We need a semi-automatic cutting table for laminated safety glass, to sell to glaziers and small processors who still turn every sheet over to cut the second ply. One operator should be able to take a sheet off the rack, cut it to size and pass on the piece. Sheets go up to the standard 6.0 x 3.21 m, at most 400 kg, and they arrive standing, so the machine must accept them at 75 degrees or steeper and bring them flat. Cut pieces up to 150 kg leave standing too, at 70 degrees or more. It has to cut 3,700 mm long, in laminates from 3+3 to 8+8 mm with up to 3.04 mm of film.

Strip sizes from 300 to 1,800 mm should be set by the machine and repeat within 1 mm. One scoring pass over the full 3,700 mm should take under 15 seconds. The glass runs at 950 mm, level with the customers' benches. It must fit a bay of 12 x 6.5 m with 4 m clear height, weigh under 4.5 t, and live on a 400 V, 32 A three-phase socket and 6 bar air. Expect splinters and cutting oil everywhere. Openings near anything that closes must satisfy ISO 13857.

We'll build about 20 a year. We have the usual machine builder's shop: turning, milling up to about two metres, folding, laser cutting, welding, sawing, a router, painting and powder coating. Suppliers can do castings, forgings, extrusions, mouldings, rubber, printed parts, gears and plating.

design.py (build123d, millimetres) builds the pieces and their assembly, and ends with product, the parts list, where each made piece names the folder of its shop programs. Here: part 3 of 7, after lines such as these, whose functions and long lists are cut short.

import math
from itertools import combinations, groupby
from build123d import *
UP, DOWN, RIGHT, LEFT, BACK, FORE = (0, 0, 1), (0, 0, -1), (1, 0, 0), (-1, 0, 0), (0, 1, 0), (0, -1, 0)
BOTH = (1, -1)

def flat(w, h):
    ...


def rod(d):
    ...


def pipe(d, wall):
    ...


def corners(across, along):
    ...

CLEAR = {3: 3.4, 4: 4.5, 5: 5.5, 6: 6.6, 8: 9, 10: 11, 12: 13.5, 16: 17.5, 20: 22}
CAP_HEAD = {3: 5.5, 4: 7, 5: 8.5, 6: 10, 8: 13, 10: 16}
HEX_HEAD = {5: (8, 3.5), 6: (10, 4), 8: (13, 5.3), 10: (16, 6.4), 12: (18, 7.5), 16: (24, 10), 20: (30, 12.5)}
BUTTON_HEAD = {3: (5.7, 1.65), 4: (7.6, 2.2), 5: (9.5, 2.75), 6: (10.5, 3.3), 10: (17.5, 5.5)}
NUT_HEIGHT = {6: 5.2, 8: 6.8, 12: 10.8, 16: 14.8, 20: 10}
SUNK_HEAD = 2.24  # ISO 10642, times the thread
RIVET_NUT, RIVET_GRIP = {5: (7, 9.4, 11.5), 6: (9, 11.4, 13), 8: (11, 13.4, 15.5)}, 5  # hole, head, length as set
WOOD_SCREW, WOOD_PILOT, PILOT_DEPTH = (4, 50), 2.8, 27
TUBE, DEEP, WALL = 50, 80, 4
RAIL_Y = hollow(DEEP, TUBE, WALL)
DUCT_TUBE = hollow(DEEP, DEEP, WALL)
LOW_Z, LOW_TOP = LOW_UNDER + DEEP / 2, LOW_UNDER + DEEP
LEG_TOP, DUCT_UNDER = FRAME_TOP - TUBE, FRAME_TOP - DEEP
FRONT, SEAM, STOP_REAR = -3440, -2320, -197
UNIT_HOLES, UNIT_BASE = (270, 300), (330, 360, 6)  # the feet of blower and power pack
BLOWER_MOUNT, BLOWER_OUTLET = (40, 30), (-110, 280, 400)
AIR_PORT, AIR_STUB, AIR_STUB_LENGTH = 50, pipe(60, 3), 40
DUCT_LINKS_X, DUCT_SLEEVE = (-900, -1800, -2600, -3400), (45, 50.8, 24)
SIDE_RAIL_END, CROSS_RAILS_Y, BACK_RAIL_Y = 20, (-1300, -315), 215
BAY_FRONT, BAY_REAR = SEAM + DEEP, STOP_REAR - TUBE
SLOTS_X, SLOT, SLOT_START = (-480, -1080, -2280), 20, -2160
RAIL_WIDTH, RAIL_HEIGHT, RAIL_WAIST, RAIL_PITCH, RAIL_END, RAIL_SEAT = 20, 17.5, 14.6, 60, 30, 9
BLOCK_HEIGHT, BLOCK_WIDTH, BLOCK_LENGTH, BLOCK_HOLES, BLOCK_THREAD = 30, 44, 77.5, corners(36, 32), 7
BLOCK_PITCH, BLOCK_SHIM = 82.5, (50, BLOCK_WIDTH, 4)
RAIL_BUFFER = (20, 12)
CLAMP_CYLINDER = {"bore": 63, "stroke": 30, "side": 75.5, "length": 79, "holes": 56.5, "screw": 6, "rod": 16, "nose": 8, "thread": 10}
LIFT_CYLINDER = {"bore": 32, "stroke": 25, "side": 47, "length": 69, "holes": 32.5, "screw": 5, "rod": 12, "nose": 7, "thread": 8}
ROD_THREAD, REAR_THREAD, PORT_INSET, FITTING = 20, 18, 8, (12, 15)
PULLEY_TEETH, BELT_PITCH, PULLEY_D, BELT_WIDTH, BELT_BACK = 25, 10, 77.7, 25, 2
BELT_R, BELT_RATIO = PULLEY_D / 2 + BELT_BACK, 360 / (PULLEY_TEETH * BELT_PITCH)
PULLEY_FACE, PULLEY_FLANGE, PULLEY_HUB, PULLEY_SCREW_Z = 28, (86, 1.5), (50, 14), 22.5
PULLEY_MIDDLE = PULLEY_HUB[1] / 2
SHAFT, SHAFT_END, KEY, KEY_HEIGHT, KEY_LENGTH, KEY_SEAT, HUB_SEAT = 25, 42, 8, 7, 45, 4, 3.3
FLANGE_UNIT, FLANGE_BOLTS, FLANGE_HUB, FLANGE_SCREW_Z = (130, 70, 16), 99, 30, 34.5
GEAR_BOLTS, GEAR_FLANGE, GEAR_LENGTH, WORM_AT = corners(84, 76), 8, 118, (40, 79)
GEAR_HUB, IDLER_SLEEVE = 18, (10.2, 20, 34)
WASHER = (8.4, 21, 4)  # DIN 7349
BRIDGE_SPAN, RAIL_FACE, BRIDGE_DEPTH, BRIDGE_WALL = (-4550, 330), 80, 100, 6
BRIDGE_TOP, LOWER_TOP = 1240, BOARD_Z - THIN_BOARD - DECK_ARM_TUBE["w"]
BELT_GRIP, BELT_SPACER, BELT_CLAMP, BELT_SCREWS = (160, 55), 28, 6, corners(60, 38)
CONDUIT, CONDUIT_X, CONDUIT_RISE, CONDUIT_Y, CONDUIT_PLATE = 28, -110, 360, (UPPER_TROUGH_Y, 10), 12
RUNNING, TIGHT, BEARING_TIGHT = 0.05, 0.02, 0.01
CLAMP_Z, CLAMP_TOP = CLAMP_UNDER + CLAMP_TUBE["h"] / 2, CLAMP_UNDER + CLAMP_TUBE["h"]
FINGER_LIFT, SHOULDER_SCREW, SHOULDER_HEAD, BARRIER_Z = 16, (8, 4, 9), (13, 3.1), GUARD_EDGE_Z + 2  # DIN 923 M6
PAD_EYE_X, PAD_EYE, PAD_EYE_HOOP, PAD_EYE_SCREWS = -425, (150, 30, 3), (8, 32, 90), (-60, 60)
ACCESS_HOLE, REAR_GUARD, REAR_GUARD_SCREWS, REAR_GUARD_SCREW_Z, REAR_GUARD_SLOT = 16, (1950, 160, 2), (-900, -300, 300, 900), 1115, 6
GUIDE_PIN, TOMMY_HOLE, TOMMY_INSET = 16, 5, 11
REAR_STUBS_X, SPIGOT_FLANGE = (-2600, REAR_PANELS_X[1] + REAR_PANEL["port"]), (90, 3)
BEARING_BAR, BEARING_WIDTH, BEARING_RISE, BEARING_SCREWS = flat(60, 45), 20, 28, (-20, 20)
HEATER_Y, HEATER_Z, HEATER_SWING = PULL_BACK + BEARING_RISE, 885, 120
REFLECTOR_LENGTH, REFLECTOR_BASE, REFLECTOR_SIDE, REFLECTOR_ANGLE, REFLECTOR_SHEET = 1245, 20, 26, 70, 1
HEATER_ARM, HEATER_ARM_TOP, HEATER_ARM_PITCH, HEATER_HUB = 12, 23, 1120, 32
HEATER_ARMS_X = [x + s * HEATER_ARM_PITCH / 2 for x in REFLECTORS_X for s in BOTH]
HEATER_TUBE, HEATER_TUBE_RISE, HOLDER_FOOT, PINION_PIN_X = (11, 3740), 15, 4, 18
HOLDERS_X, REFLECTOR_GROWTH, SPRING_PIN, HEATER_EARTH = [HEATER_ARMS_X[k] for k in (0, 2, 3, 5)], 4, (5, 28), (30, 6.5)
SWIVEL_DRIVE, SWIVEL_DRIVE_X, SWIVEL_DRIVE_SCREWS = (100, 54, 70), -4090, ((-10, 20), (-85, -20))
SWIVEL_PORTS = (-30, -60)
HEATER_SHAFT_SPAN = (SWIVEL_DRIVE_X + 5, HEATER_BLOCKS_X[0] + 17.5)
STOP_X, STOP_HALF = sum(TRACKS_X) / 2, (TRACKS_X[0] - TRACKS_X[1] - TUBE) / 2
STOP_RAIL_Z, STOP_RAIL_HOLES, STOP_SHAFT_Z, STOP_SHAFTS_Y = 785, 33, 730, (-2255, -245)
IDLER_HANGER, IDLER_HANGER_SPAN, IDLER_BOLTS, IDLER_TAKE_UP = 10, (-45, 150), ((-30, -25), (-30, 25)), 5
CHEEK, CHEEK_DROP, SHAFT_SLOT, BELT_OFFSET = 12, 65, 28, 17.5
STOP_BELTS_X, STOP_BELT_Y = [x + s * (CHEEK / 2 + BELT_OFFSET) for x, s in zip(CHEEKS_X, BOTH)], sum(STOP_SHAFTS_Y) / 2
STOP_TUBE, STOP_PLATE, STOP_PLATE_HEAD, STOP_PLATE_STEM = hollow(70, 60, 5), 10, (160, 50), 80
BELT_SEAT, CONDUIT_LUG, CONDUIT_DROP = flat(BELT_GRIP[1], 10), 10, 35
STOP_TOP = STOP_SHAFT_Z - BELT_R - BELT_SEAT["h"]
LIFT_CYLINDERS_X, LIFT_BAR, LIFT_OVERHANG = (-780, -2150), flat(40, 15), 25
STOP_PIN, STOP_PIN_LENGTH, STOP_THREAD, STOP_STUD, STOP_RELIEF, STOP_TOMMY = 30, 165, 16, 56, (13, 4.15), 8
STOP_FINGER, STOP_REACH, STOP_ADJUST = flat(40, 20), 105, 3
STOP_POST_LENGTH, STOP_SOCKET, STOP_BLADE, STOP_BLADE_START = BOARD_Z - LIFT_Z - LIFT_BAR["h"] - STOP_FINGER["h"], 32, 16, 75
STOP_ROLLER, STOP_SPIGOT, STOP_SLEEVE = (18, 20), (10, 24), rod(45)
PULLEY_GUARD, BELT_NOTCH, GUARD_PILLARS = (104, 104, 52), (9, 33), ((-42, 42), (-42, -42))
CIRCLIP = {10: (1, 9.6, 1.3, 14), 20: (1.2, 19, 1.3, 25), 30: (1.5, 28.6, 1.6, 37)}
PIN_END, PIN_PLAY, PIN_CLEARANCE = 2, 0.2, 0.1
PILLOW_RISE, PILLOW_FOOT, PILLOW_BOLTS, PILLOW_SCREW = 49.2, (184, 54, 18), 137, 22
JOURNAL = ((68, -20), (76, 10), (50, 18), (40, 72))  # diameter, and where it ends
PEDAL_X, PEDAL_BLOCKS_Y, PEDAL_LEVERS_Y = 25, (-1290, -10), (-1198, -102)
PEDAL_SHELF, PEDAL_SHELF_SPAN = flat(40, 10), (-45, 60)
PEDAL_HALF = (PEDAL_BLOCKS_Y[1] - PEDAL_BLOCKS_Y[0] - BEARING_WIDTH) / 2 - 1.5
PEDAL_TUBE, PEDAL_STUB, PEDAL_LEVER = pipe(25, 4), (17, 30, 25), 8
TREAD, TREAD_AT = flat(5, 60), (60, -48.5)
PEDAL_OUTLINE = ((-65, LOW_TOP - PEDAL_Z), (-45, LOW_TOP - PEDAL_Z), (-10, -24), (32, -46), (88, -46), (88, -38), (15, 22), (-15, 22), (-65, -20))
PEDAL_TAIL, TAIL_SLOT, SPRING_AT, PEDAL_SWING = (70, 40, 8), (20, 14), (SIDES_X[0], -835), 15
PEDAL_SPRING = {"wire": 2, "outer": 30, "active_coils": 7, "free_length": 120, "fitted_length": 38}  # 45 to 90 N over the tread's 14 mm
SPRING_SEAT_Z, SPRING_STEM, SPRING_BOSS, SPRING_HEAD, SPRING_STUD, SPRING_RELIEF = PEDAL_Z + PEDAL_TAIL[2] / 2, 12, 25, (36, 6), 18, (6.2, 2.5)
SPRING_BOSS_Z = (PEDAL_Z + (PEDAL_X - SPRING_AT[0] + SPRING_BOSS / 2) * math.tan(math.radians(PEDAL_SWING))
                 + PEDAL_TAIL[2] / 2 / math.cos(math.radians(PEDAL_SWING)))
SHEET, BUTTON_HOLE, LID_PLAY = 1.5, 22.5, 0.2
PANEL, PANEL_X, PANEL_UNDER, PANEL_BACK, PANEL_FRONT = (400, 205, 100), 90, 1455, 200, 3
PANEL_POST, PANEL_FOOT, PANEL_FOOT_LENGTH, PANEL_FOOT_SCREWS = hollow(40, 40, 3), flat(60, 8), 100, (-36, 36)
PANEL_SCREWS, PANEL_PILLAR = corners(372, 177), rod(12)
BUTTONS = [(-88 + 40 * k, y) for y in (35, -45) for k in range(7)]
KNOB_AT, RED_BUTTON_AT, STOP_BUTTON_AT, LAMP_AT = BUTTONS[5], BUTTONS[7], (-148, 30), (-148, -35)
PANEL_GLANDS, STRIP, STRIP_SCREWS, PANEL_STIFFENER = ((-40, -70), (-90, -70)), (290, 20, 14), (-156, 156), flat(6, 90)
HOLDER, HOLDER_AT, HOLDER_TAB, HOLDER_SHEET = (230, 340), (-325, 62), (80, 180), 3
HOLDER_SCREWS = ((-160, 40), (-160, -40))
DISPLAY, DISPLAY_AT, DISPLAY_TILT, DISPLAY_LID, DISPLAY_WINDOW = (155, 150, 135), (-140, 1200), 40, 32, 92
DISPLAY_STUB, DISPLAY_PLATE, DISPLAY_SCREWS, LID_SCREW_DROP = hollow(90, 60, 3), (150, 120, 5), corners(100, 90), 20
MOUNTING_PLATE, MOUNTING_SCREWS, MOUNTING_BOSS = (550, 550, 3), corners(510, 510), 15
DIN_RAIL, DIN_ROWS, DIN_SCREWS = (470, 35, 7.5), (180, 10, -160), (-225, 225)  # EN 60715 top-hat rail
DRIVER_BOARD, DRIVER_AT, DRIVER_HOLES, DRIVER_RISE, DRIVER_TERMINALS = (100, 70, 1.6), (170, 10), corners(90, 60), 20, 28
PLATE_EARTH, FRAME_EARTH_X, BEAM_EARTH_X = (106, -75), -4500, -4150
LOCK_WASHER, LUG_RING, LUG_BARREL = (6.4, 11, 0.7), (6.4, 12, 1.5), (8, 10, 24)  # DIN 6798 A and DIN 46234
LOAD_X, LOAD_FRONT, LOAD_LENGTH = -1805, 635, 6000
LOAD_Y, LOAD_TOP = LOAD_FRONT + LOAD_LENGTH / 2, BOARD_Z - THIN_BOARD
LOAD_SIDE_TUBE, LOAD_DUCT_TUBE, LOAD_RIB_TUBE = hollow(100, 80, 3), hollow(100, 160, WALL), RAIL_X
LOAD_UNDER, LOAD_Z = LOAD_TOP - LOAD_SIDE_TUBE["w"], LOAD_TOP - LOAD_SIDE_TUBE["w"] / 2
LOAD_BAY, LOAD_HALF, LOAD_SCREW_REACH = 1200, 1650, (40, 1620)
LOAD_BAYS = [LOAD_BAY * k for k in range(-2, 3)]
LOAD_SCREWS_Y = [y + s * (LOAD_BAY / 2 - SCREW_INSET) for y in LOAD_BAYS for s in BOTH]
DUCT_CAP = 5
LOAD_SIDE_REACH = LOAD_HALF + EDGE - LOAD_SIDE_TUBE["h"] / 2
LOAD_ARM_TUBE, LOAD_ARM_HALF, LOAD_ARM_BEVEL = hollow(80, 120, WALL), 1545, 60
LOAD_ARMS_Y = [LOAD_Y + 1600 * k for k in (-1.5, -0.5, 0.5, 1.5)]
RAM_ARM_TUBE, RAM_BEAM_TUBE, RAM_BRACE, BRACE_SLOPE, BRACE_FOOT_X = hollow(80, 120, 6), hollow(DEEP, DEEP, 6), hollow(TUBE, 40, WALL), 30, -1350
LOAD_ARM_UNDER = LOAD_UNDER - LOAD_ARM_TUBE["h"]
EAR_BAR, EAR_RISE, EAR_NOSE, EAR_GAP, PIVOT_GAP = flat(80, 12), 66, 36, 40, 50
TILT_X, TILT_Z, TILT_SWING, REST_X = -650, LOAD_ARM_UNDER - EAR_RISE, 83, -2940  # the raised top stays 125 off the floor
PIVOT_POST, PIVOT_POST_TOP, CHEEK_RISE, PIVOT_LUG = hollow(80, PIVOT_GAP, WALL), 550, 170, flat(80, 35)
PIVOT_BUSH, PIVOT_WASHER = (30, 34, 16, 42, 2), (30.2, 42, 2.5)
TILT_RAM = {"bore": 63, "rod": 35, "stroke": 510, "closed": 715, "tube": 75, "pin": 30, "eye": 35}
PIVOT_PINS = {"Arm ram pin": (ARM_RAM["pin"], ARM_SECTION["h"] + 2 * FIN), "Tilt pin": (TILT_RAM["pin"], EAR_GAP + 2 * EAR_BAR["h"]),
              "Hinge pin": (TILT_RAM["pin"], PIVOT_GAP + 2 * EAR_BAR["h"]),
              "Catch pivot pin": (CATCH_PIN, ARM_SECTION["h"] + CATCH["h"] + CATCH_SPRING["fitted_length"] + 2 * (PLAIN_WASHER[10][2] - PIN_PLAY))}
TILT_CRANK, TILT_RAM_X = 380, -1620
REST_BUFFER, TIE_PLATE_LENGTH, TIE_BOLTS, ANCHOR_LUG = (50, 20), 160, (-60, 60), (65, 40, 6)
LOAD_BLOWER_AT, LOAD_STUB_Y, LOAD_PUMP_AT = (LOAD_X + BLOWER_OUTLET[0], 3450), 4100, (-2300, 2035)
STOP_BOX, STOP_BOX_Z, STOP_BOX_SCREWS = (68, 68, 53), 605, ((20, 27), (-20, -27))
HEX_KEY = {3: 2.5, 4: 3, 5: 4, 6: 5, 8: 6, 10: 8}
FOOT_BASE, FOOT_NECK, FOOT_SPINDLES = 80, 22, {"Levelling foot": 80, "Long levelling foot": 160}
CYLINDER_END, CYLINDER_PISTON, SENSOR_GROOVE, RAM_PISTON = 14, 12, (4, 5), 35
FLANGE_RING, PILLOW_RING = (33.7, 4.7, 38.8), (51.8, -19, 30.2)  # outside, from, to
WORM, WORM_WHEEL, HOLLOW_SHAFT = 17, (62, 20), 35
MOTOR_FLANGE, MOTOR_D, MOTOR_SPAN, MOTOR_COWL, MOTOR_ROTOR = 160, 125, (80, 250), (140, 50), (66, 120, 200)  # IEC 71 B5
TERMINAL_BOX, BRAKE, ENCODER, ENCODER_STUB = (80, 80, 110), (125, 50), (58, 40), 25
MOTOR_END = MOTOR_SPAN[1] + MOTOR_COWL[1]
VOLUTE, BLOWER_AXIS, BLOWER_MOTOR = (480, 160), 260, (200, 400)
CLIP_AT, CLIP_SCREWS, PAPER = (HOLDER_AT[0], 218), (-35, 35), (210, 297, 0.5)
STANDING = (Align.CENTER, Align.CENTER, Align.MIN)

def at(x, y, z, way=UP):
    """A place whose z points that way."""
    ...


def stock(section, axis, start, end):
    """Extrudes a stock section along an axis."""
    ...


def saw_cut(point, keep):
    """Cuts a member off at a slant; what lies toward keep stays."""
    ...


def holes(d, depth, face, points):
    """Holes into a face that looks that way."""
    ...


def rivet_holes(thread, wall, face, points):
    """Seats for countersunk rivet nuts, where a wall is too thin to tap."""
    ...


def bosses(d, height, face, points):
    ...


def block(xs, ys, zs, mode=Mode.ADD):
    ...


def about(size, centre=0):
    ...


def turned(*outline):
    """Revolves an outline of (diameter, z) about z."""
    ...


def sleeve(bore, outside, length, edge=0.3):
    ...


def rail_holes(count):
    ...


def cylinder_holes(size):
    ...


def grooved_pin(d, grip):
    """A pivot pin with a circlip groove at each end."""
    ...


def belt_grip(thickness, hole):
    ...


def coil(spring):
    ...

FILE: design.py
def make_heater_shaft():
    with BuildPart() as shaft:
        stock(rod(GUIDE_PIN), "X", *HEATER_SHAFT_SPAN)
        with Locations(*[(x, 0) for x in (*HEATER_ARMS_X, SWIVEL_DRIVE_X + PINION_PIN_X)]):
            Hole(SPRING_PIN[0] / 2)
    return shaft.part


def make_heater_arm():
    reach, half = -HEATER_Y, REFLECTOR_BASE / 2
    with BuildPart() as arm:
        with BuildSketch():
            Circle(HEATER_HUB / 2)
            Polygon((0, -12), (reach + half, 11), (reach + half, HEATER_ARM_TOP), (reach - half, HEATER_ARM_TOP), (0, 6), align=None)
        extrude(amount=HEATER_ARM)
        Hole(GUIDE_PIN / 2)
        holes(4, HEATER_ARM_TOP, BACK, [(reach, HEATER_ARM_TOP, HEATER_ARM / 2)])
        holes(SPRING_PIN[0], HEATER_HUB, BACK, [(0, HEATER_HUB / 2, HEATER_ARM / 2)])
        with Locations(HEATER_EARTH):
            Hole(6 / 2)
    return arm.part


def folded_side(flat_half, flange, angle, thickness):
    """The section of a bend of one thickness' radius and the flange beyond it."""
    with BuildSketch() as side:
        with BuildLine():
            bend = CenterArc((flat_half, 2 * thickness), 1.5 * thickness, -90, angle)
            PolarLine(bend @ 1, flange, angle)
        trace(line_width=thickness)
    return side.sketch


def make_reflector():
    with BuildPart() as reflector:
        Box(REFLECTOR_LENGTH, REFLECTOR_BASE, REFLECTOR_SHEET, align=STANDING)
        side = Plane.YZ * folded_side(REFLECTOR_BASE / 2, REFLECTOR_SIDE, REFLECTOR_ANGLE, REFLECTOR_SHEET)
        wing = extrude(side, amount=REFLECTOR_LENGTH / 2, both=True)
        mirror(wing, Plane.XZ)
        with BuildSketch():  # it grows along the slot when hot
            with Locations((HEATER_ARM_PITCH / 2, 0)):
                Circle(CLEAR[4] / 2)
            with Locations((-HEATER_ARM_PITCH / 2, 0)):
                SlotCenterToCenter(REFLECTOR_GROWTH, CLEAR[4])
        extrude(amount=REFLECTOR_SHEET, mode=Mode.SUBTRACT)
    return reflector.part


# ---------------------------------------------------------------- sizing stops

def make_stop_beam():
    half, top = STOP_HALF - BLOCK_HEIGHT - BLOCK_SHIM[2] - STOP_PLATE, STOP_TUBE["h"] / 2
    with BuildPart() as beam:
        stock(STOP_TUBE, "X", -half, half)
        holes(STOP_SLEEVE["d"], STOP_TUBE["h"], UP, [(x - STOP_X, 0, top) for x in SLOTS_X])
        holes(5, STOP_TUBE["wall"], UP, [(x + dx - STOP_X, dy, top) for x in LIFT_CYLINDERS_X for dx, dy in cylinder_holes(LIFT_CYLINDER)])
    return beam.part


def make_stop_sleeve():
    with BuildPart() as seat:
        stock(STOP_SLEEVE, "Z", -STOP_TUBE["h"], 0)
        Hole(PIVOT_BUSH[1] / 2)
    return seat.part


def make_stop_end_plate():
    drop = round(STOP_RAIL_Z - STOP_TOP + STOP_TUBE["h"] + 5)
    with BuildPart() as plate:
        with BuildSketch() as outline:
            Rectangle(*STOP_PLATE_HEAD)
            Rectangle(STOP_PLATE_STEM, drop, align=(Align.CENTER, Align.MAX))
            fillet(outline.vertices(), 5)
        extrude(amount=STOP_PLATE)
        with Locations(*[(s * BLOCK_PITCH / 2 + x, y) for s in BOTH for x, y in BLOCK_HOLES]):
            Hole(CLEAR[5] / 2)
    return plate.part


def make_belt_plate():
    with BuildPart() as plate:
        belt_grip(BELT_CLAMP, CLEAR[5])
    return plate.part


def make_belt_seat():
    with BuildPart() as seat:
        stock(BELT_SEAT, "X", *about(BELT_GRIP[0]))
        with Locations(*BELT_SCREWS):
            Hole(5 / 2)
    return seat.part


def make_conduit_lug():
    with BuildPart() as lug:
        with BuildSketch():
            Rectangle(2 * CONDUIT, CONDUIT_DROP, align=(Align.CENTER, Align.MIN))
            Circle(CONDUIT)
            Circle(CONDUIT / 2 + 0.5, mode=Mode.SUBTRACT)
        extrude(amount=CONDUIT_LUG)
    return lug.part


def make_lift_bar():
    with BuildPart() as bar:
        stock(LIFT_BAR, "X", SLOTS_X[-1] - LIFT_OVERHANG - STOP_X, SLOTS_X[0] + LIFT_OVERHANG - STOP_X)
        with Locations(*[(x - STOP_X, 0) for x in SLOTS_X]):
            Hole(CLEAR[STOP_THREAD] / 2)
        with Locations(*[(x - STOP_X, 0) for x in LIFT_CYLINDERS_X]):
            Hole(CLEAR[8] / 2)
    return bar.part


def studded(thread, length, undercut, *above):
    """Turns a piece with a threaded stud under its shoulder."""
    neck, relief = undercut
    turned((0, -length), (thread - 2, -length), (thread, 1 - length), (thread, -relief), (neck, -relief), (neck, 0), *above)


def make_stop_pin():
    d, length = STOP_PIN, STOP_PIN_LENGTH
    with BuildPart() as pin:
        studded(STOP_THREAD, STOP_STUD, STOP_RELIEF, (d - 1, 0), (d, 0.5), (d, length - 1), (d - 2, length), (0, length))
        holes(STOP_TOMMY, d, RIGHT, [(d / 2, 0, TOMMY_INSET)])
    return pin.part


def make_stop_finger():
    """Reaches toward the cut; under its nut it shifts 3 each way, to set the stops in line and square."""
    with BuildPart() as finger:
        stock(STOP_FINGER, "X", -STOP_FINGER["w"] / 2, STOP_REACH + STOP_PIN / 2)
        Hole(STOP_THREAD / 2 + STOP_ADJUST)
        with Locations((STOP_REACH, 0)):
            Hole(CLEAR[STOP_THREAD] / 2)
    return finger.part


def make_stop_post():
    """Two flats let it through the deck's slot."""
    d, spigot, shoulder = STOP_PIN, STOP_SPIGOT[0] - 2 * RUNNING, STOP_POST_LENGTH
    thick, groove, width, outside = CIRCLIP[STOP_SPIGOT[0]]
    start, top = shoulder + STOP_ROLLER[1] + PIN_PLAY, shoulder + STOP_SPIGOT[1]
    with BuildPart() as post:
        turned((0, 0), (d - 1, 0), (d, 0.5), (d, shoulder - (d - STOP_BLADE) / 2 - 1), (STOP_BLADE - 2, shoulder), (spigot, shoulder), (spigot, start),
               (groove, start), (groove, start + width), (spigot, start + width), (spigot, top - 0.5), (spigot - 1, top), (0, top))
        for s in BOTH:
            block(about(d, s * (d + STOP_BLADE) / 2), about(d), (STOP_BLADE_START, top), Mode.SUBTRACT)
        holes(STOP_THREAD, STOP_SOCKET, DOWN, [(0, 0, 0)])
    return post.part


def make_pulley_guard():
    """Goes on from the side, over pulley and belt."""
    (width, length, height), (notch, deep) = PULLEY_GUARD, BELT_NOTCH
    with BuildPart() as guard:
        tray(*PULLEY_GUARD)
        for y in about(PULLEY_D):
            block((0, width), about(notch, y), (height - deep, height), Mode.SUBTRACT)
    return guard.part


def make_guard_pillar():
    with BuildPart() as pillar:
        stock(PANEL_PILLAR, "Z", SHEET, PULLEY_GUARD[2])
        holes(5, 12, UP, [(0, 0, PULLEY_GUARD[2])])
    return pillar.part


def make_drive_cheek():
    """Welded under the duct, it carries a bearing right beside each pulley; the shaft goes in by its slot."""
    front, half = SEAM - STOP_SHAFTS_Y[0], PULLEY_GUARD[0] / 2
    with BuildPart() as cheek:
        with BuildSketch():
            with Locations((front, -CHEEK_DROP)):
                Rectangle(half - front, DUCT_UNDER - STOP_SHAFT_Z + CHEEK_DROP, align=Align.MIN)
            with Locations((half / 2, 0)):
                SlotCenterToCenter(half, SHAFT_SLOT, mode=Mode.SUBTRACT)
        extrude(amount=CHEEK)
        with GridLocations(0, FLANGE_BOLTS, 1, 2):
            Hole(10 / 2)
        with Locations(*GUARD_PILLARS):
            Hole(CLEAR[5] / 2)
    return cheek.part


def make_idler_hanger():
    (low, high), front = IDLER_HANGER_SPAN, -PULLEY_GUARD[0] / 2 - IDLER_TAKE_UP
    with BuildPart() as hanger:
        with BuildSketch():
            with Locations((front, low)):
                Rectangle(BAY_REAR - STOP_SHAFTS_Y[1] - front, high - low, align=Align.MIN)
            with Locations(*IDLER_BOLTS):
                SlotCenterToCenter(IDLER_TAKE_UP, CLEAR[8], mode=Mode.SUBTRACT)
        extrude(amount=IDLER_HANGER)
    return hanger.part


def make_idler_slide():
    """Carries an idler and its guard; a jack screw tensions the belt to 500 N a strand."""
    with BuildPart() as slide:
        with BuildSketch():
            RectangleRounded(*PULLEY_GUARD[:2], 3)
        extrude(amount=CHEEK)
        Hole(10 / 2)
        with Locations(*IDLER_BOLTS):
            Hole(8 / 2)
        with Locations(*[(-x, y) for x, y in GUARD_PILLARS]):
            Hole(CLEAR[5] / 2)
    return slide.part


def make_stop_roller():
    with BuildPart() as roller:
        sleeve(STOP_SPIGOT[0], *STOP_ROLLER, edge=0.5)
    return roller.part


# ---------------------------------------------------------------- pedal

def make_pedal_shelf():
    with BuildPart() as shelf:
        stock(PEDAL_SHELF, "X", *PEDAL_SHELF_SPAN)
        with Locations(*[(PEDAL_X + x, 0) for x in BEARING_SCREWS]):
            Hole(6 / 2)
    return shelf.part


def make_pedal_tube():
    with BuildPart() as tube:
        stock(PEDAL_TUBE, "Y", -PEDAL_HALF, PEDAL_HALF)
    return tube.part


def make_pedal_stub():
    plug, inside, outside = PEDAL_STUB[0] - 0.2, PEDAL_STUB[1], PEDAL_STUB[2]
    with BuildPart() as stub:
        turned((0, -inside), (plug - 1, -inside), (plug, 0.5 - inside), (plug, 0), (GUIDE_PIN - RUNNING, 0),
               (GUIDE_PIN - RUNNING, outside - 1), (GUIDE_PIN - 2, outside), (0, outside))
    return stub.part


def make_pedal_lever():
    with BuildPart() as lever:
        with BuildSketch():
            Polygon(*PEDAL_OUTLINE, align=None)
            Circle(PEDAL_TUBE["d"] / 2 + 0.1, mode=Mode.SUBTRACT)
        extrude(amount=PEDAL_LEVER)
    return lever.part


def make_pedal_tread():
    with BuildPart() as tread:
        stock(TREAD, "Y", *about(PEDAL_LEVERS_Y[1] - PEDAL_LEVERS_Y[0] + 120))
    return tread.part

def make_pedal_tail():
    with BuildPart() as tail:
        with BuildSketch():
            with Locations((-PEDAL_TAIL[0], 0)):
                Rectangle(PEDAL_TAIL[0] - PEDAL_TUBE["d"] / 2, PEDAL_TAIL[1], align=(Align.MIN, Align.CENTER))
            with Locations((SPRING_AT[0] - PEDAL_X, 0)):
                SlotOverall(*TAIL_SLOT, mode=Mode.SUBTRACT)
        extrude(amount=PEDAL_TAIL[2])
    return tail.part


def make_spring_post():
    """Its head holds the pedal's spring down on the tail; its boss guides the spring and ends the stroke."""
    (d, height), boss, seat = SPRING_HEAD, SPRING_BOSS_Z - LOW_TOP, SPRING_SEAT_Z + PEDAL_SPRING["fitted_length"] - LOW_TOP
    with BuildPart() as post:
        studded(8, SPRING_STUD, SPRING_RELIEF, (SPRING_STEM, 0), (SPRING_STEM, boss), (SPRING_BOSS, boss), (SPRING_BOSS, seat),
                (d, seat), (d, seat + height / 2), (d - height, seat + height), (0, seat + height))
        holes(TOMMY_HOLE, SPRING_STEM, RIGHT, [(SPRING_STEM / 2, 0, TOMMY_INSET)])
    return post.part


def make_pedal_spring():
    with BuildPart() as spring:
        coil(PEDAL_SPRING)
    return spring.part


# ---------------------------------------------------------------- panel and display

def tray(width, length, height):
    """A base with four flanges folded up; the sizes are outside."""
    inset = 2 * SHEET
    Box(width - 2 * inset, length - 2 * inset, SHEET, align=STANDING)
    for plane, other, across, along in ((Plane.XZ, Plane.YZ, width, length), (Plane.YZ, Plane.XZ, length, width)):
        flange = extrude(plane * folded_side(across / 2 - inset, height - inset, 90, SHEET), amount=along / 2 - inset, both=True)
        mirror(flange, other)


def make_panel_post():
    with BuildPart() as post:
        stock(PANEL_POST, "Z", 0, PANEL_UNDER - PANEL_FOOT["h"] - BRIDGE_TOP)
    return post.part


def make_panel_foot():
    with BuildPart() as foot:
        stock(PANEL_FOOT, "X", *about(PANEL_FOOT_LENGTH))
        with Locations(*[(x, 0) for x in PANEL_FOOT_SCREWS]):
            Hole(6 / 2)
    return foot.part


def make_panel_case():
    with BuildPart() as case:
        tray(*PANEL)
        holes(CLEAR[6], SHEET, FORE, [(x, -PANEL[1] / 2, PANEL[2] / 2) for x in PANEL_FOOT_SCREWS])
        holes(CLEAR[6], SHEET, DOWN, [(x, y, 0) for x, y in HOLDER_SCREWS] + [(x, 0, 0) for x in STRIP_SCREWS])
        holes(20.5, SHEET, DOWN, [(x, y, 0) for x, y in PANEL_GLANDS])
    return case.part


def make_panel_stiffener():
    with BuildPart() as bar:
        stock(PANEL_STIFFENER, "X", *about(PANEL[0] - 2 * SHEET))
        holes(CLEAR[6], PANEL_STIFFENER["w"], BACK, [(x, PANEL_STIFFENER["w"] / 2, 0) for x in PANEL_FOOT_SCREWS])
    return bar.part


def make_panel_pillar():
    with BuildPart() as pillar:
        stock(PANEL_PILLAR, "Z", SHEET, PANEL[2])
        holes(5, 12, UP, [(0, 0, PANEL[2])])
    return pillar.part


def make_panel_front():
    with BuildPart() as front:
        with BuildSketch():
            RectangleRounded(*PANEL[:2], 4)
            with Locations(*BUTTONS, STOP_BUTTON_AT, LAMP_AT):
                Circle(BUTTON_HOLE / 2, mode=Mode.SUBTRACT)
            with Locations(*PANEL_SCREWS):
                Circle(CLEAR[5] / 2, mode=Mode.SUBTRACT)
        extrude(amount=PANEL_FRONT)
    return front.part


def make_sheet_holder():
    with BuildPart() as holder:
        with BuildSketch() as outline:
            with Locations(HOLDER_AT):
                Rectangle(*HOLDER)
            with Locations((HOLDER_AT[0] + HOLDER[0] / 2, 0)):
                Rectangle(*HOLDER_TAB, align=(Align.MIN, Align.CENTER))
            fillet(outline.vertices(), 5)
            with Locations(*HOLDER_SCREWS, (STRIP_SCREWS[0], 0), *[(CLIP_AT[0] + x, CLIP_AT[1]) for x in CLIP_SCREWS]):
                Circle(CLEAR[6] / 2, mode=Mode.SUBTRACT)
        extrude(amount=HOLDER_SHEET)
    return holder.part


def make_display_stub():
    tilt = math.radians(DISPLAY_TILT)
    height = DISPLAY_AT[1] - CLAMP_TOP - DISPLAY_PLATE[2] / math.cos(tilt)
    with BuildPart() as stub:
        stock(DISPLAY_STUB, "Z", 0, 2 * height)
        saw_cut((0, 0, height), (-math.sin(tilt), 0, -math.cos(tilt)))
    return stub.part


def make_display_plate():
    with BuildPart() as plate:
        with BuildSketch():
            RectangleRounded(*DISPLAY_PLATE[:2], 5)
        extrude(amount=DISPLAY_PLATE[2])
        with Locations(*DISPLAY_SCREWS):
            Hole(5 / 2)
    return plate.part


def make_display_case():
    with BuildPart() as case:
        tray(*DISPLAY)
        holes(2.4, DISPLAY[0], RIGHT, [(DISPLAY[0] / 2, 0, DISPLAY[2] + SHEET - LID_SCREW_DROP)])
        holes(20.5, SHEET, LEFT, [(-DISPLAY[0] / 2, 0, DISPLAY[2] / 3)])
        holes(CLEAR[5], SHEET, DOWN, [(x, y, 0) for x, y in DISPLAY_SCREWS])
    return case.part


def make_display_lid():
    width, length = [side + 2 * (SHEET + LID_PLAY) for side in DISPLAY[:2]]
    with BuildPart() as lid:
        tray(width, length, DISPLAY_LID)
        block(about(DISPLAY_WINDOW), about(DISPLAY_WINDOW), (0, SHEET), Mode.SUBTRACT)  # DIN 43700, 96 x 96
        holes(CLEAR[3], width, RIGHT, [(width / 2, 0, LID_SCREW_DROP + SHEET)])
    return lid.part


def make_mounting_plate():
    with BuildPart() as plate:
        with BuildSketch():
            RectangleRounded(*MOUNTING_PLATE[:2], 5)
            with Locations(*MOUNTING_SCREWS, PLATE_EARTH, *[(x, y) for x in DIN_SCREWS for y in DIN_ROWS]):
                Circle(CLEAR[6] / 2, mode=Mode.SUBTRACT)
        extrude(amount=MOUNTING_PLATE[2])
        with Locations(*[(DRIVER_AT[0] + x, DRIVER_AT[1] + y) for x, y in DRIVER_HOLES]):
            Hole(3 / 2)
    return plate.part


def make_valve_driver_board():
    with BuildPart() as board:
        Box(*DRIVER_BOARD, align=STANDING)
        with Locations(*DRIVER_HOLES):
            Hole(3.2 / 2)
    return board.part


# ---------------------------------------------------------------- loading table

def make_base_rail():
    with BuildPart() as rail:
        stock(DUCT_TUBE, "Y", EAR_BAR["h"], LOAD_ARMS_Y[-1] + DEEP - BACK_RAIL_Y - TUBE / 2)
        holes(CLEAR[20], WALL, DOWN, [(0, y - BACK_RAIL_Y - TUBE / 2, -DEEP / 2) for y in LOAD_ARMS_Y])
    return rail.part


def make_base_cross_beam():
    with BuildPart() as beam:
        stock(DUCT_TUBE, "X", *about(TILT_X - REST_X - DEEP))
    return beam.part


def make_ram_cross_beam():
    with BuildPart() as beam:
        stock(RAM_BEAM_TUBE, "X", *about(TILT_X - REST_X - DEEP))
        holes(CLEAR[20], RAM_BEAM_TUBE["wall"], DOWN, [(TILT_RAM_X - (TILT_X + REST_X) / 2, 0, -DEEP / 2)])
    return beam.part


def make_ram_post():
    with BuildPart() as post:
        stock(flat(PIVOT_POST["w"], PIVOT_GAP), "Z", 0, PIVOT_POST_TOP - LOW_TOP)
    return post.part


def make_ram_brace():
    """Ties the pivot back to the ram's foot."""
    slope = math.radians(BRACE_SLOPE)
    length = (TILT_X - PIVOT_POST["w"] / 2 - BRACE_FOOT_X) / math.cos(slope)
    with BuildPart() as brace:
        stock(RAM_BRACE, "Z", -DEEP, length + DEEP)
        saw_cut((0, 0, 0), (-math.cos(slope), 0, math.sin(slope)))
        saw_cut((0, 0, length), (-math.sin(slope), 0, -math.cos(slope)))
    return brace.part


def make_tie_plate():
    with BuildPart() as plate:
        stock(EAR_BAR, "X", *about(TIE_PLATE_LENGTH))
        with Locations(*[(x, 0) for x in TIE_BOLTS]):
            Hole(CLEAR[8] / 2)
    return plate.part


def make_pump_bearer():
    with BuildPart() as bearer:
        stock(RAIL_Y, "Y", *about(LOAD_ARMS_Y[1] - LOAD_ARMS_Y[0] - DEEP))
        rivet_holes(8, WALL, UP, [(0, y, DEEP / 2) for y in about(UNIT_HOLES[1])])
    return bearer.part


def make_pivot_post():
    with BuildPart() as post:
        stock(PIVOT_POST, "Z", 0, PIVOT_POST_TOP - LOW_TOP)
    return post.part


def pin_ear(rise):
    stock(EAR_BAR, "Z", -rise, EAR_NOSE)
    holes(TILT_RAM["pin"], EAR_BAR["h"], BACK, [(0, EAR_BAR["h"] / 2, 0)])


def make_pivot_cheek():
    with BuildPart() as cheek:
        pin_ear(CHEEK_RISE)
    return cheek.part


def make_tilt_ram_ear():
    with BuildPart() as ear:
        pin_ear(EAR_RISE)
    return ear.part


def make_pivot_lug():
    with BuildPart() as lug:
        stock(PIVOT_LUG, "Z", -EAR_NOSE, EAR_RISE)
        holes(PIVOT_BUSH[1], PIVOT_LUG["h"], BACK, [(0, PIVOT_LUG["h"] / 2, 0)])
    return lug.part


def make_tilt_pin():
    with BuildPart() as pin:
        grooved_pin(*PIVOT_PINS["Tilt pin"])
    return pin.part


def make_hinge_pin():
    with BuildPart() as pin:
        grooved_pin(*PIVOT_PINS["Hinge pin"])
    return pin.part


def make_rest_post():
    with BuildPart() as post:
        stock(DUCT_TUBE, "Z", 0, LOAD_ARM_UNDER - REST_BUFFER[1] - EAR_BAR["h"] - LOW_TOP)
        rivet_holes(5, WALL, LEFT, [(-DEEP / 2, -y, STOP_BOX_Z + z - LOW_TOP) for y, z in STOP_BOX_SCREWS])
    return post.part


def make_rest_cap():
    with BuildPart() as cap:
        stock(EAR_BAR, "X", *about(DEEP))
        Hole(10 / 2)
    return cap.part


def loading_arm(section):
    bevel = math.radians(LOAD_ARM_BEVEL)
    with BuildPart() as arm:
        stock(section, "X", *about(2 * (LOAD_ARM_HALF + section["h"])))
        for s in BOTH:
            saw_cut((s * LOAD_ARM_HALF, 0, 0), (-s * math.cos(bevel), 0, math.sin(bevel)))
    return arm.part


def make_loading_arm():
    return loading_arm(LOAD_ARM_TUBE)


def make_ram_arm():
    return loading_arm(RAM_ARM_TUBE)


def make_loading_side_rail():
    with BuildPart() as rail:
        stock(LOAD_SIDE_TUBE, "Y", *about(LOAD_LENGTH))
        rivet_holes(6, LOAD_SIDE_TUBE["wall"], UP, [(LOAD_SCREW_REACH[1] - LOAD_SIDE_REACH, y, LOAD_TOP - LOAD_Z) for y in LOAD_SCREWS_Y])
    return rail.part


def make_loading_duct():
    top, reach = LOAD_TOP - LOAD_Z, LOAD_SCREW_REACH[0]
    with BuildPart() as duct:
        stock(LOAD_DUCT_TUBE, "Y", *about(LOAD_LENGTH - 2 * DUCT_CAP))
        holes(AIR_PORT, WALL, UP, [(s * reach, y, top) for s in BOTH for y in LOAD_BAYS])
        rivet_holes(6, WALL, UP, [(s * reach, y, top) for s in BOTH for y in LOAD_SCREWS_Y])
        holes(AIR_PORT, WALL, DOWN, [(0, LOAD_STUB_Y - LOAD_Y, -top)])
        rivet_holes(8, WALL, DOWN, [(BLOWER_OUTLET[0] + UNIT_HOLES[0] / 2, y, -top) for y in about(UNIT_HOLES[1], LOAD_BLOWER_AT[1] - LOAD_Y)])
    return duct.part


def make_duct_cap():
    with BuildPart() as cap:
        with BuildSketch():
            RectangleRounded(LOAD_DUCT_TUBE["h"], LOAD_DUCT_TUBE["w"], LOAD_DUCT_TUBE["r"])
        extrude(amount=DUCT_CAP)
    return cap.part


def make_loading_rib():
    with BuildPart() as rib:
        stock(LOAD_RIB_TUBE, "X", LOAD_DUCT_TUBE["h"] / 2, LOAD_SIDE_REACH - LOAD_SIDE_TUBE["h"] / 2)
    return rib.part


def make_blower_bearer():
    with BuildPart() as bearer:
        stock(RAIL_Y, "Y", *about(LOAD_BAY - TUBE))
        rivet_holes(8, WALL, DOWN, [(0, y, -DEEP / 2) for y in about(UNIT_HOLES[1], LOAD_BLOWER_AT[1] - LOAD_Y)])
    return bearer.part


# ---------------------------------------------------------------- standard parts

def hexagon(flats, start, end, mode=Mode.ADD):
    with BuildSketch(Plane.XY.offset(start)) as outline:
        RegularPolygon(flats / 2, 6, major_radius=False)
    extrude(outline.sketch, amount=end - start, mode=mode)


def rounded_box(width, length, height, radius, start=0):
    with BuildSketch(Plane.XY.offset(start)) as outline:
        RectangleRounded(width, length, radius)
    extrude(outline.sketch, amount=height)


def shank(d, length):
    return (0, -length), (d - 1.2, -length), (d, 0.6 - length)


def make_cap_screw(d, length):
    with BuildPart() as screw:
        turned(*shank(d, length), (d, 0), (CAP_HEAD[d], 0), (CAP_HEAD[d], d), (0, d))
        hexagon(HEX_KEY[d], d / 2, d, Mode.SUBTRACT)
    return screw.part


def make_button_screw(d, length):
    head, height = BUTTON_HEAD[d]
    with BuildPart() as screw:
        turned(*shank(d, length), (d, 0), (head, 0), (head, height), (0, height))
        fillet(screw.edges().sort_by(Axis.Z)[-1], 0.8 * height)
        hexagon(0.7 * HEX_KEY[d], height / 3, height, Mode.SUBTRACT)
    return screw.part


def make_countersunk_screw(d, length):
    with BuildPart() as screw:
        turned(*shank(d, length), (d, d * (1 - SUNK_HEAD) / 2), (d * SUNK_HEAD, 0), (0, 0))
        hexagon(0.8 * HEX_KEY[d], -0.4 * d, 0, Mode.SUBTRACT)
    return screw.part


def make_hexagon_bolt(d, length):
    with BuildPart() as bolt:
        turned(*shank(d, length), (d, 0), (0, 0))
        hexagon(HEX_HEAD[d][0], 0, HEX_HEAD[d][1])
    return bolt.part


def make_set_screw(d, length):
    with BuildPart() as screw:
        turned(*shank(d, length), (d, 0), (0, 0))
        hexagon(d / 2, -d / 2, 0, Mode.SUBTRACT)
    return screw.part


def make_wood_screw():
    d, length = WOOD_SCREW
    with BuildPart() as screw:
        turned((0, -length), (d, 1.2 * d - length), (d, -d / 2), (2 * d, 0), (0, 0))
        hexagon(HEX_KEY[d], -1.5, 0, Mode.SUBTRACT)
    return screw.part


def make_tapping_screw():
    with BuildPart() as screw:
        turned((0, -9.5), (2.9, -7.2), (2.9, 0), (5.5, 0), (5.5, 1.4), (3.6, 2.4), (0, 2.4))
        hexagon(2, 1.2, 2.4, Mode.SUBTRACT)
    return screw.part


def make_nut(d):
    with BuildPart() as nut:
        hexagon(HEX_HEAD[d][0], 0, NUT_HEIGHT[d])
        Hole(d / 2)
    return nut.part


def make_rivet_nut(d):
    hole, head, length = RIVET_NUT[d]
    with BuildPart() as nut:
        turned((d + 0.4, 0), (head, 0), (hole, (hole - head) / 2), (hole, 0.5 - length), (hole - 1, -length), (d, -length),
               (d, -RIVET_GRIP), (d + 0.4, -RIVET_GRIP))
    return nut.part


def make_duct_sleeve():
    with BuildPart() as hose:
        sleeve(*DUCT_SLEEVE, edge=1.5)
    return hose.part


def make_thick_washer():
    with BuildPart() as washer:
        sleeve(*WASHER)
    return washer.part


def make_washer(size):
    bore, outside, thickness = size
    with BuildPart() as washer:
        stock(pipe(outside, (outside - bore) / 2), "Z", 0, thickness)
    return washer.part


def make_shoulder_screw():
    (d, shoulder, length), (head, height) = SHOULDER_SCREW, SHOULDER_HEAD
    top = shoulder + height
    with BuildPart() as screw:
        turned(*shank(6, length), (6, 0), (d, 0), (d, shoulder), (head, shoulder), (head, top - 0.5), (head - 1, top), (0, top))
        block(about(head), about(1.6), (top - 1.5, top), Mode.SUBTRACT)
    return screw.part


def make_spring_pin():
    d, length = SPRING_PIN
    with BuildPart() as pin:
        sleeve(d - 2, d, length, edge=0.5)
        block(about(0.6), (-d, 0), (0, length), Mode.SUBTRACT)
    return pin.part


def make_hole_plug():
    d, wall = ACCESS_HOLE, BRIDGE_WALL + 0.2
    with BuildPart() as plug:
        turned((0, 0), (d - 2.5, 0), (d - 2.5, -wall - 3), (d - 1, -wall - 3), (d + 0.6, -wall), (d - 0.2, -wall), (d - 0.2, 0), (d + 3, 0), (d + 2, 1), (0, 1))
    return plug.part


def make_hose_spigot():
    flange, rim = SPIGOT_FLANGE
    with BuildPart() as spigot:
        turned((AIR_PORT, 0), (AIR_PORT, -AIR_STUB_LENGTH), (AIR_STUB["d"], -AIR_STUB_LENGTH), (AIR_STUB["d"], -rim), (flange, -rim), (flange, 0))
    return spigot.part


def make_pad_eye():
    wire, width, height = PAD_EYE_HOOP
    with BuildPart() as eye:
        rounded_box(*PAD_EYE, 5)
        bosses(wire, height, UP, [(x, 0, 0) for x in about(width)])
        with BuildSketch(Pos(-width / 2, 0, height)) as section:
            Circle(wire / 2)
        revolve(section.sketch, Axis((0, 0, height), BACK), 180)
        holes(CLEAR[5], PAD_EYE[2], DOWN, [(x, 0, 0) for x in PAD_EYE_SCREWS])
    return eye.part


def make_lock_washer():
    with BuildPart() as washer:
        sleeve(*LOCK_WASHER, edge=0.1)
    return washer.part


def make_earth_lug():
    (hole, ring, thickness), (d, start, end) = LUG_RING, LUG_BARREL
    with BuildPart() as lug:
        Cylinder(ring / 2, thickness, align=STANDING)
        block((0, start + 2), about(d - 2), (0, thickness))
        bosses(d, end - start, RIGHT, [(start, 0, d / 2 + 0.2)])
        holes(hole, thickness, DOWN, [(0, 0, 0)])
    return lug.part


def make_dowel_pin(d, length):
    with BuildPart() as pin:
        turned((0, 0), (0.8 * d, 0), (d, 0.8), (d, length - 0.8), (0.8 * d, length), (0, length))
    return pin.part


def make_parallel_key():
    with BuildPart() as key:
        with BuildSketch(Plane.XZ.offset(SHAFT / 2 - KEY_SEAT)):
            SlotOverall(KEY_LENGTH, KEY, rotation=90)
        extrude(amount=KEY_HEIGHT)
    return key.part


def make_circlip(d):
    thickness, groove, width, outside = CIRCLIP[d]
    with BuildPart() as clip:
        stock(pipe(outside, (outside - groove) / 2), "Z", 0, thickness)
        block((0, outside), about(d / 8), (0, thickness), Mode.SUBTRACT)
    return clip.part


def make_o_ring(bore, cord):
    with BuildPart() as ring:
        Torus((bore + cord) / 2, cord / 2)
    return ring.part


def make_inner_ring(size):
    bore, race, outside, width = size
    with BuildPart() as ring:
        stock(pipe(race, (race - bore) / 2), "Z", 0, width)
    return ring.part


def make_outer_ring(size):
    bore, race, outside, width = size
    with BuildPart() as ring:
        sleeve(race + 2 * RUNNING, outside, width)
    return ring.part


def make_flanged_bush(size):
    bore, outside, length, flange, wall = size
    with BuildPart() as bush:
        turned((bore + RUNNING, wall - length), (outside - 0.5, wall - length), (outside, wall - length + 0.6), (outside, 0),
               (flange, 0), (flange, wall), (bore + wall, wall), (bore + RUNNING, wall / 2))
    return bush.part


def make_levelling_foot(name):
    neck, top = FOOT_NECK, FOOT_NECK + FOOT_SPINDLES[name]
    with BuildPart() as foot:
        turned((0, 0), (FOOT_BASE, 0), (FOOT_BASE, 10), (32, neck), (20, neck), (20, top - 1), (18, top), (0, top))
    return foot.part


def make_anchor_foot():
    """Its lug takes an M12 floor anchor on site."""
    reach, width, thickness = ANCHOR_LUG
    with BuildPart() as foot:
        add(make_levelling_foot("Levelling foot"))
        with BuildSketch():
            with Locations((-reach / 2, 0)):
                SlotCenterToCenter(reach, width)
        extrude(amount=thickness)
        holes(CLEAR[12], thickness, DOWN, [(-reach, 0, 0)])
    return foot.part


def make_rubber_mount():
    d, height = BLOWER_MOUNT
    with BuildPart() as mount:
        turned(*shank(8, 23), (8, 0), (d, 0), (d, height), (0, height))
        holes(8, 12, UP, [(0, 0, height)])
    return mount.part


def make_rest_buffer():
    d, height = REST_BUFFER
    with BuildPart() as buffer:
        turned(*shank(10, 28), (10, 0), (d, 0), (d, height - 2), (d - 4, height), (0, height))
    return buffer.part


def make_rail_buffer():
    """Its spigot stands in a counterbore of the rail."""
    d, height = RAIL_BUFFER
    top = RAIL_HEIGHT + height
    with BuildPart() as buffer:
        turned((CLEAR[5], RAIL_SEAT), (9, RAIL_SEAT), (9, RAIL_HEIGHT), (d, RAIL_HEIGHT), (d, top), (10, top), (10, top - 5.5), (CLEAR[5], top - 5.5))
    return buffer.part


# ---------------------------------------------------------------- guides, bearings and belts

def rail_section(length, play, mode=Mode.ADD):
    foot, waist, top = RAIL_WIDTH / 2 + play, RAIL_WAIST / 2 + play, RAIL_HEIGHT + play
    side = [(foot, 0), (foot, 8), (waist, 10), (waist, 12), (foot, 14), (foot, top - 1), (foot - 1, top)]
    with BuildSketch(Plane.YZ) as section:
        Polygon(*side, *[(-y, z) for y, z in reversed(side)], align=None)
    extrude(section.sketch, amount=length / 2, both=True, mode=mode)


def make_profile_rail(count):
    with BuildPart() as rail:
        rail_section((count - 1) * RAIL_PITCH + 2 * RAIL_END, 0)
        with Locations(*[(x, 0, RAIL_HEIGHT) for x in rail_holes(count)]):
            CounterBoreHole(6 / 2, 9.5 / 2, RAIL_HEIGHT - RAIL_SEAT)
    return rail.part


def make_rail_block():
    with BuildPart() as runner:
        block(about(50.5), about(BLOCK_WIDTH), (4.6, BLOCK_HEIGHT))
        block(about(BLOCK_LENGTH), about(BLOCK_WIDTH - 1), (4.6, BLOCK_HEIGHT - 1))
        rail_section(BLOCK_LENGTH, RUNNING, Mode.SUBTRACT)
        holes(5, BLOCK_THREAD, UP, [(x, y, BLOCK_HEIGHT) for x, y in BLOCK_HOLES])
    return runner.part


def make_flange_housing():
    length, width, thickness = FLANGE_UNIT
    with BuildPart() as housing:
        with BuildSketch():
            Circle(width / 2)
            with GridLocations(FLANGE_BOLTS, 0, 2, 1):
                Circle((length - FLANGE_BOLTS) / 2)
            tangent = math.acos((width - length + FLANGE_BOLTS) / FLANGE_BOLTS)
            side = [(centre + r * math.cos(tangent), r * math.sin(tangent)) for centre, r in ((FLANGE_BOLTS / 2, (length - FLANGE_BOLTS) / 2), (0, width / 2))]
            half = [*side, *[(-x, y) for x, y in reversed(side)]]
            Polygon(*half, *[(-x, -y) for x, y in half], align=None)
        extrude(amount=thickness)
        bosses(width - 2, FLANGE_HUB, UP, [(0, 0, 0)])
        Hole(FLANGE_RING[0] / 2 + RUNNING)
        holes(40 + 2 * RUNNING, 10 + 2 * RUNNING, UP, [(0, 0, 24 + RUNNING)])
        with GridLocations(FLANGE_BOLTS, 0, 2, 1):
            Hole(11.5 / 2)
    return housing.part


def make_flange_inner_ring():
    outside, start, end = FLANGE_RING
    with BuildPart() as ring:
        turned((SHAFT, start), (outside, start), (outside, 14), (40, 14), (40, 24), (outside, 24), (outside, end), (SHAFT, end))
        holes(6, outside / 2, FORE, [(0, -outside / 2, FLANGE_SCREW_Z)])
    return ring.part


def make_pillow_housing():
    length, width, thickness = PILLOW_FOOT
    with BuildPart() as housing:
        rounded_box(width, length, thickness, 10)
        bosses(2 * PILLOW_RISE - 1, 35, RIGHT, [(-35 / 2, 0, PILLOW_RISE)])
        block(about(30), about(90), (0, PILLOW_RISE))
        holes(PILLOW_RING[0] + 2 * RUNNING, width, RIGHT, [(width / 2, 0, PILLOW_RISE)])
        holes(60 + 2 * RUNNING, 16 + 2 * RUNNING, RIGHT, [(8 + RUNNING, 0, PILLOW_RISE)])
        holes(17, thickness, UP, [(0, y, thickness) for y in about(PILLOW_BOLTS)])
    return housing.part


def make_pillow_inner_ring():
    (outside, start, end), bore = PILLOW_RING, JOURNAL[-1][0]
    with BuildPart() as ring:
        turned((bore, start), (outside, start), (outside, -8), (60, -8), (60, 8), (outside, 8), (outside, end), (bore, end))
        holes(8, outside / 2, LEFT, [(-outside / 2, 0, PILLOW_SCREW)])
    return ring.part


def hub_bore(start, end):
    holes(SHAFT, end - start, UP, [(0, 0, end)])
    block(about(KEY), (-SHAFT / 2 - HUB_SEAT, 0), (start, end), Mode.SUBTRACT)


def toothed_wheel():
    (flange, rim), face = PULLEY_FLANGE, PULLEY_FACE / 2
    with BuildSketch() as outline:
        Circle(PULLEY_D / 2)
        with PolarLocations(PULLEY_D / 2, PULLEY_TEETH):
            Rectangle(BELT_PITCH / 2, BELT_PITCH / 2, mode=Mode.SUBTRACT)
    extrude(outline.sketch, amount=face, both=True)
    bosses(flange, rim, UP, [(0, 0, face), (0, 0, -face - rim)])


def make_pulley():
    (hub, hub_length), side = PULLEY_HUB, PULLEY_FACE / 2 + PULLEY_FLANGE[1]
    with BuildPart() as pulley:
        toothed_wheel()
        bosses(hub, hub_length, UP, [(0, 0, side)])
        hub_bore(-side, side + hub_length)
        holes(6, hub / 2, FORE, [(0, -hub / 2, PULLEY_SCREW_Z)])
    return pulley.part


def make_idler_pulley():
    with BuildPart() as pulley:
        toothed_wheel()
        Hole(IDLER_SLEEVE[1] / 2 + RUNNING)
        Cylinder(14 + RUNNING, 20 + 2 * RUNNING, mode=Mode.SUBTRACT)
    return pulley.part


def make_idler_sleeve():
    with BuildPart() as inner:  # with the inner rings of its two bearings
        sleeve(*IDLER_SLEEVE)
        stock(pipe(28, 5), "Z", *about(20, BELT_OFFSET))
    return inner.part


def make_belt(span):
    with BuildPart() as belt:
        with BuildSketch():
            SlotCenterToCenter(span, 2 * BELT_R)
            SlotCenterToCenter(span, PULLEY_D, mode=Mode.SUBTRACT)
        extrude(amount=BELT_WIDTH / 2, both=True)
    return belt.part


def make_keyed_shaft():
    span = about(STOP_BELTS_X[0] - STOP_BELTS_X[1] + KEY_LENGTH + 2 * PULLEY_MIDDLE)
    with BuildPart() as shaft:
        stock(rod(SHAFT), "Z", *span)
        block(about(KEY), (-SHAFT, KEY_SEAT - SHAFT / 2), span, Mode.SUBTRACT)
    return shaft.part


# ---------------------------------------------------------------- motors and cylinders

def finned_motor(plane, d, length):
    with BuildSketch(plane) as section:
        Circle(d / 2)
        with PolarLocations(d / 2, 20):
            Rectangle(14, 3)
    extrude(section.sketch, amount=length)


def make_gearbox_case():
    """The output lies along z; the worm and the motor lie along y."""
    (x, z), (wheel, width) = WORM_AT, WORM_WHEEL
    with BuildPart() as case:
        rounded_box(104, 96, GEAR_FLANGE, 10)
        bosses(wheel, z, UP, [(0, 0, 0)])
        with BuildSketch(Plane.XY.offset(2 * z - GEAR_LENGTH)):
            with Locations((14, 0)):
                RectangleRounded(118, 90, 12)
        extrude(amount=2 * (GEAR_LENGTH - z))
        bosses(wheel, MOTOR_SPAN[0], BACK, [(x, 0, z)])
        bosses(MOTOR_FLANGE, 8, FORE, [(x, MOTOR_SPAN[0], z)])
        Hole(HOLLOW_SHAFT / 2 + RUNNING)
        holes(wheel + 2, width + 4 * RUNNING, UP, [(0, 0, z + width / 2 + 2 * RUNNING)])
        holes(WORM + 2 * RUNNING, MOTOR_SPAN[0] + 40, BACK, [(x, MOTOR_SPAN[0], z)])
        holes(CLEAR[8], GEAR_FLANGE, UP, [(*p, GEAR_FLANGE) for p in GEAR_BOLTS])
    return case.part


def make_worm_wheel(hub):
    with BuildPart() as wheel:
        stock(rod(HOLLOW_SHAFT), "Z", GEAR_FLANGE, GEAR_LENGTH + hub)
        stock(rod(WORM_WHEEL[0]), "Z", *about(WORM_WHEEL[1], WORM_AT[1]))
        if hub:
            stock(rod(PULLEY_HUB[0]), "Z", GEAR_LENGTH + 1, GEAR_LENGTH + hub)
            holes(6, PULLEY_HUB[0] / 2, FORE, [(0, -PULLEY_HUB[0] / 2, GEAR_LENGTH + hub / 2)])
        hub_bore(GEAR_FLANGE, GEAR_LENGTH + hub)
    return wheel.part


def make_motor_stator():
    (x, z), (start, end), (bore, front, back) = WORM_AT, MOTOR_SPAN, MOTOR_ROTOR
    with BuildPart() as stator:
        bosses(MOTOR_FLANGE, 10, BACK, [(x, start, z)])
        finned_motor(Plane(at(x, start, z, BACK)), MOTOR_D, end - start)
        bosses(*MOTOR_COWL, BACK, [(x, end, z)])
        block(about(TERMINAL_BOX[0], x), about(TERMINAL_BOX[1], (front + back) / 2), (z, z + TERMINAL_BOX[2]))
        holes(WORM + 2 * RUNNING, MOTOR_END - start, BACK, [(x, MOTOR_END, z)])
        holes(bore, back - front, BACK, [(x, back, z)])
    return stator.part


def make_motor_rotor(tail):
    (x, z), (bore, front, back) = WORM_AT, MOTOR_ROTOR
    with BuildPart() as rotor:
        bosses(WORM, MOTOR_END + tail + 39, BACK, [(x, -39, z)])
        bosses(bore - 0.6, back - front - 4 * RUNNING, BACK, [(x, front + 2 * RUNNING, z)])
    return rotor.part


def make_motor_brake():
    with BuildPart() as brake:
        sleeve(WORM + 2 * RUNNING, *BRAKE, edge=3)
    return brake.part


def make_encoder():
    d, length = ENCODER
    with BuildPart() as encoder:
        turned((0, 0), (d, 0), (d, length - 3), (d - 6, length), (0, length))
        holes(WORM + 2 * RUNNING, length - 10, DOWN, [(0, 0, 0)])
        bosses(15, d / 2 + 15, FORE, [(0, -12, length / 2)])
    return encoder.part


def make_cylinder_body(size):
    side, length = size["side"], size["length"]
    with BuildPart() as body:
        rounded_box(side, side, length, 6)
        for x in about(side):
            block(about(2 * SENSOR_GROOVE[0], x), about(SENSOR_GROOVE[1]), (0, length), Mode.SUBTRACT)
        holes(size["bore"], size["stroke"] + CYLINDER_PISTON, DOWN, [(0, 0, CYLINDER_END)])
        holes(size["rod"] + 2 * RUNNING, length - CYLINDER_END, UP, [(0, 0, length)])
        holes(size["screw"] + 0.8, length, UP, [(*p, length) for p in cylinder_holes(size)])
        if size is CLAMP_CYLINDER:
            holes(8, REAR_THREAD, DOWN, [(*p, 0) for p in cylinder_holes(size)])
        bosses(*FITTING, FORE, [(0, -side / 2, z) for z in (PORT_INSET, length - PORT_INSET)])
    return body.part


def make_reed_switch():
    with BuildPart() as switch:
        block((-SENSOR_GROOVE[0], 2), about(SENSOR_GROOVE[1]), about(25))
    return switch.part


def make_cylinder_rod(size):
    end = size["length"] + size["nose"]
    with BuildPart() as piston:
        stock(rod(size["rod"]), "Z", CYLINDER_END, end)
        stock(rod(size["bore"] - 2 * RUNNING), "Z", CYLINDER_END, CYLINDER_END + CYLINDER_PISTON)
        holes(size["thread"], ROD_THREAD, UP, [(0, 0, end)])
    return piston.part


def ram_eye(size, z):
    bosses(2 * size["pin"], size["eye"], RIGHT, [(-size["eye"] / 2, 0, z)])
    holes(size["pin"], size["eye"], RIGHT, [(size["eye"] / 2, 0, z)])


def make_ram_barrel(size):
    start, end = 2 * size["pin"], size["closed"] - 2 * size["pin"]
    with BuildPart() as barrel:
        stock(rod(size["tube"]), "Z", start, end)
        stock(rod(size["eye"] - 1), "Z", 0, start)
        ram_eye(size, 0)
        bosses(22, 28, FORE, [(0, 4 - size["tube"] / 2, z) for z in (start + 30, end - 30)])
        block(about(36), (-size["tube"] / 2 - 20, 0), about(50, start + 30))
        holes(size["bore"], size["stroke"] + RAM_PISTON, DOWN, [(0, 0, start + CYLINDER_END)])
        holes(size["rod"] + 2 * RUNNING, size["stroke"], UP, [(0, 0, end)])
    return barrel.part


def make_ram_rod(size):
    start = 2 * size["pin"] + CYLINDER_END
    with BuildPart() as piston:
        stock(rod(size["bore"] - 2 * RUNNING), "Z", start, start + RAM_PISTON)
        stock(rod(size["rod"]), "Z", start, size["closed"] - 1.5 * size["pin"])
        stock(rod(size["eye"] - 1), "Z", start, size["closed"])
        ram_eye(size, size["closed"])
    return piston.part


def make_swivel_drive_body():
    length, depth, height = SWIVEL_DRIVE
    front = depth - BEARING_RISE
    with BuildPart() as body:
        block((-length, 0), (-BEARING_RISE, front), about(height))
        holes(30 + 2 * RUNNING, 40, RIGHT, [(0, 0, 0)])
        holes(36 + 2 * RUNNING, 20 + 2 * RUNNING, RIGHT, [(RUNNING - 20, 0, 0)])
        for d, deep in ((CLEAR[6], depth), (11, depth - BEARING_BAR["h"])):
            holes(d, deep, BACK, [(x, front, z) for x, z in SWIVEL_DRIVE_SCREWS])
        bosses(*FITTING, DOWN, [(x, 0, -height / 2) for x in SWIVEL_PORTS])
    return body.part

def make_swivel_drive_pinion():
    with BuildPart() as pinion:
        stock(rod(30), "X", -40, 30)
        stock(rod(36), "X", -40, -20)
        holes(GUIDE_PIN, 27, RIGHT, [(30, 0, 0)])
        holes(SPRING_PIN[0], 30, UP, [(PINION_PIN_X, 0, 15)])
    return pinion.part


def unit_base():
    rounded_box(*UNIT_BASE, 12)
    holes(CLEAR[8], UNIT_BASE[2], UP, [(*p, UNIT_BASE[2]) for p in corners(*UNIT_HOLES)])


def make_blower_casing():
    (x, y, z), (d, width) = BLOWER_OUTLET, VOLUTE
    with BuildPart() as casing:
        bosses(d, width, RIGHT, [(x - width / 2, 0, BLOWER_AXIS)])
        fillet(casing.edges().filter_by(GeomType.CIRCLE), 30)
        bosses(160, 30, LEFT, [(x - width / 2, 0, BLOWER_AXIS)])
        bosses(90, y - 40, BACK, [(x, 0, z)])
        bosses(AIR_STUB["d"], y, BACK, [(x, 0, z)])
        block((x, 120), about(160), (0, BLOWER_AXIS - BLOWER_MOTOR[0] / 2 - 14))
        unit_base()
        holes(d - 30, width - 30, RIGHT, [(x + width / 2 - 15, 0, BLOWER_AXIS)])
        holes(30, width, RIGHT, [(x + width / 2, 0, BLOWER_AXIS)])
        holes(140, 50, LEFT, [(x - width / 2 - 30, 0, BLOWER_AXIS)])
        holes(AIR_PORT, y, BACK, [(x, y, z)])
    return casing.part


def make_blower_motor():
    (d, length), start = BLOWER_MOTOR, BLOWER_OUTLET[0] + VOLUTE[1] / 2
    with BuildPart() as motor:
        bosses(d + 24, 20, RIGHT, [(start, 0, BLOWER_AXIS)])
        finned_motor(Plane(at(start, 0, BLOWER_AXIS, RIGHT)), d, length - 100)
        bosses(d + 20, 100, LEFT, [(start + length, 0, BLOWER_AXIS)])
        block(about(TERMINAL_BOX[0], start + length / 2), about(TERMINAL_BOX[1]), (BLOWER_AXIS, BLOWER_OUTLET[2] + 10))
        bosses(28, VOLUTE[1] / 2, LEFT, [(start, 0, BLOWER_AXIS)])
        with BuildSketch(Plane(at(BLOWER_OUTLET[0], 0, BLOWER_AXIS, RIGHT))):
            Circle(40)
            with PolarLocations(120, 9):
                Rectangle(180, 3)
        extrude(amount=50, both=True)
    return motor.part
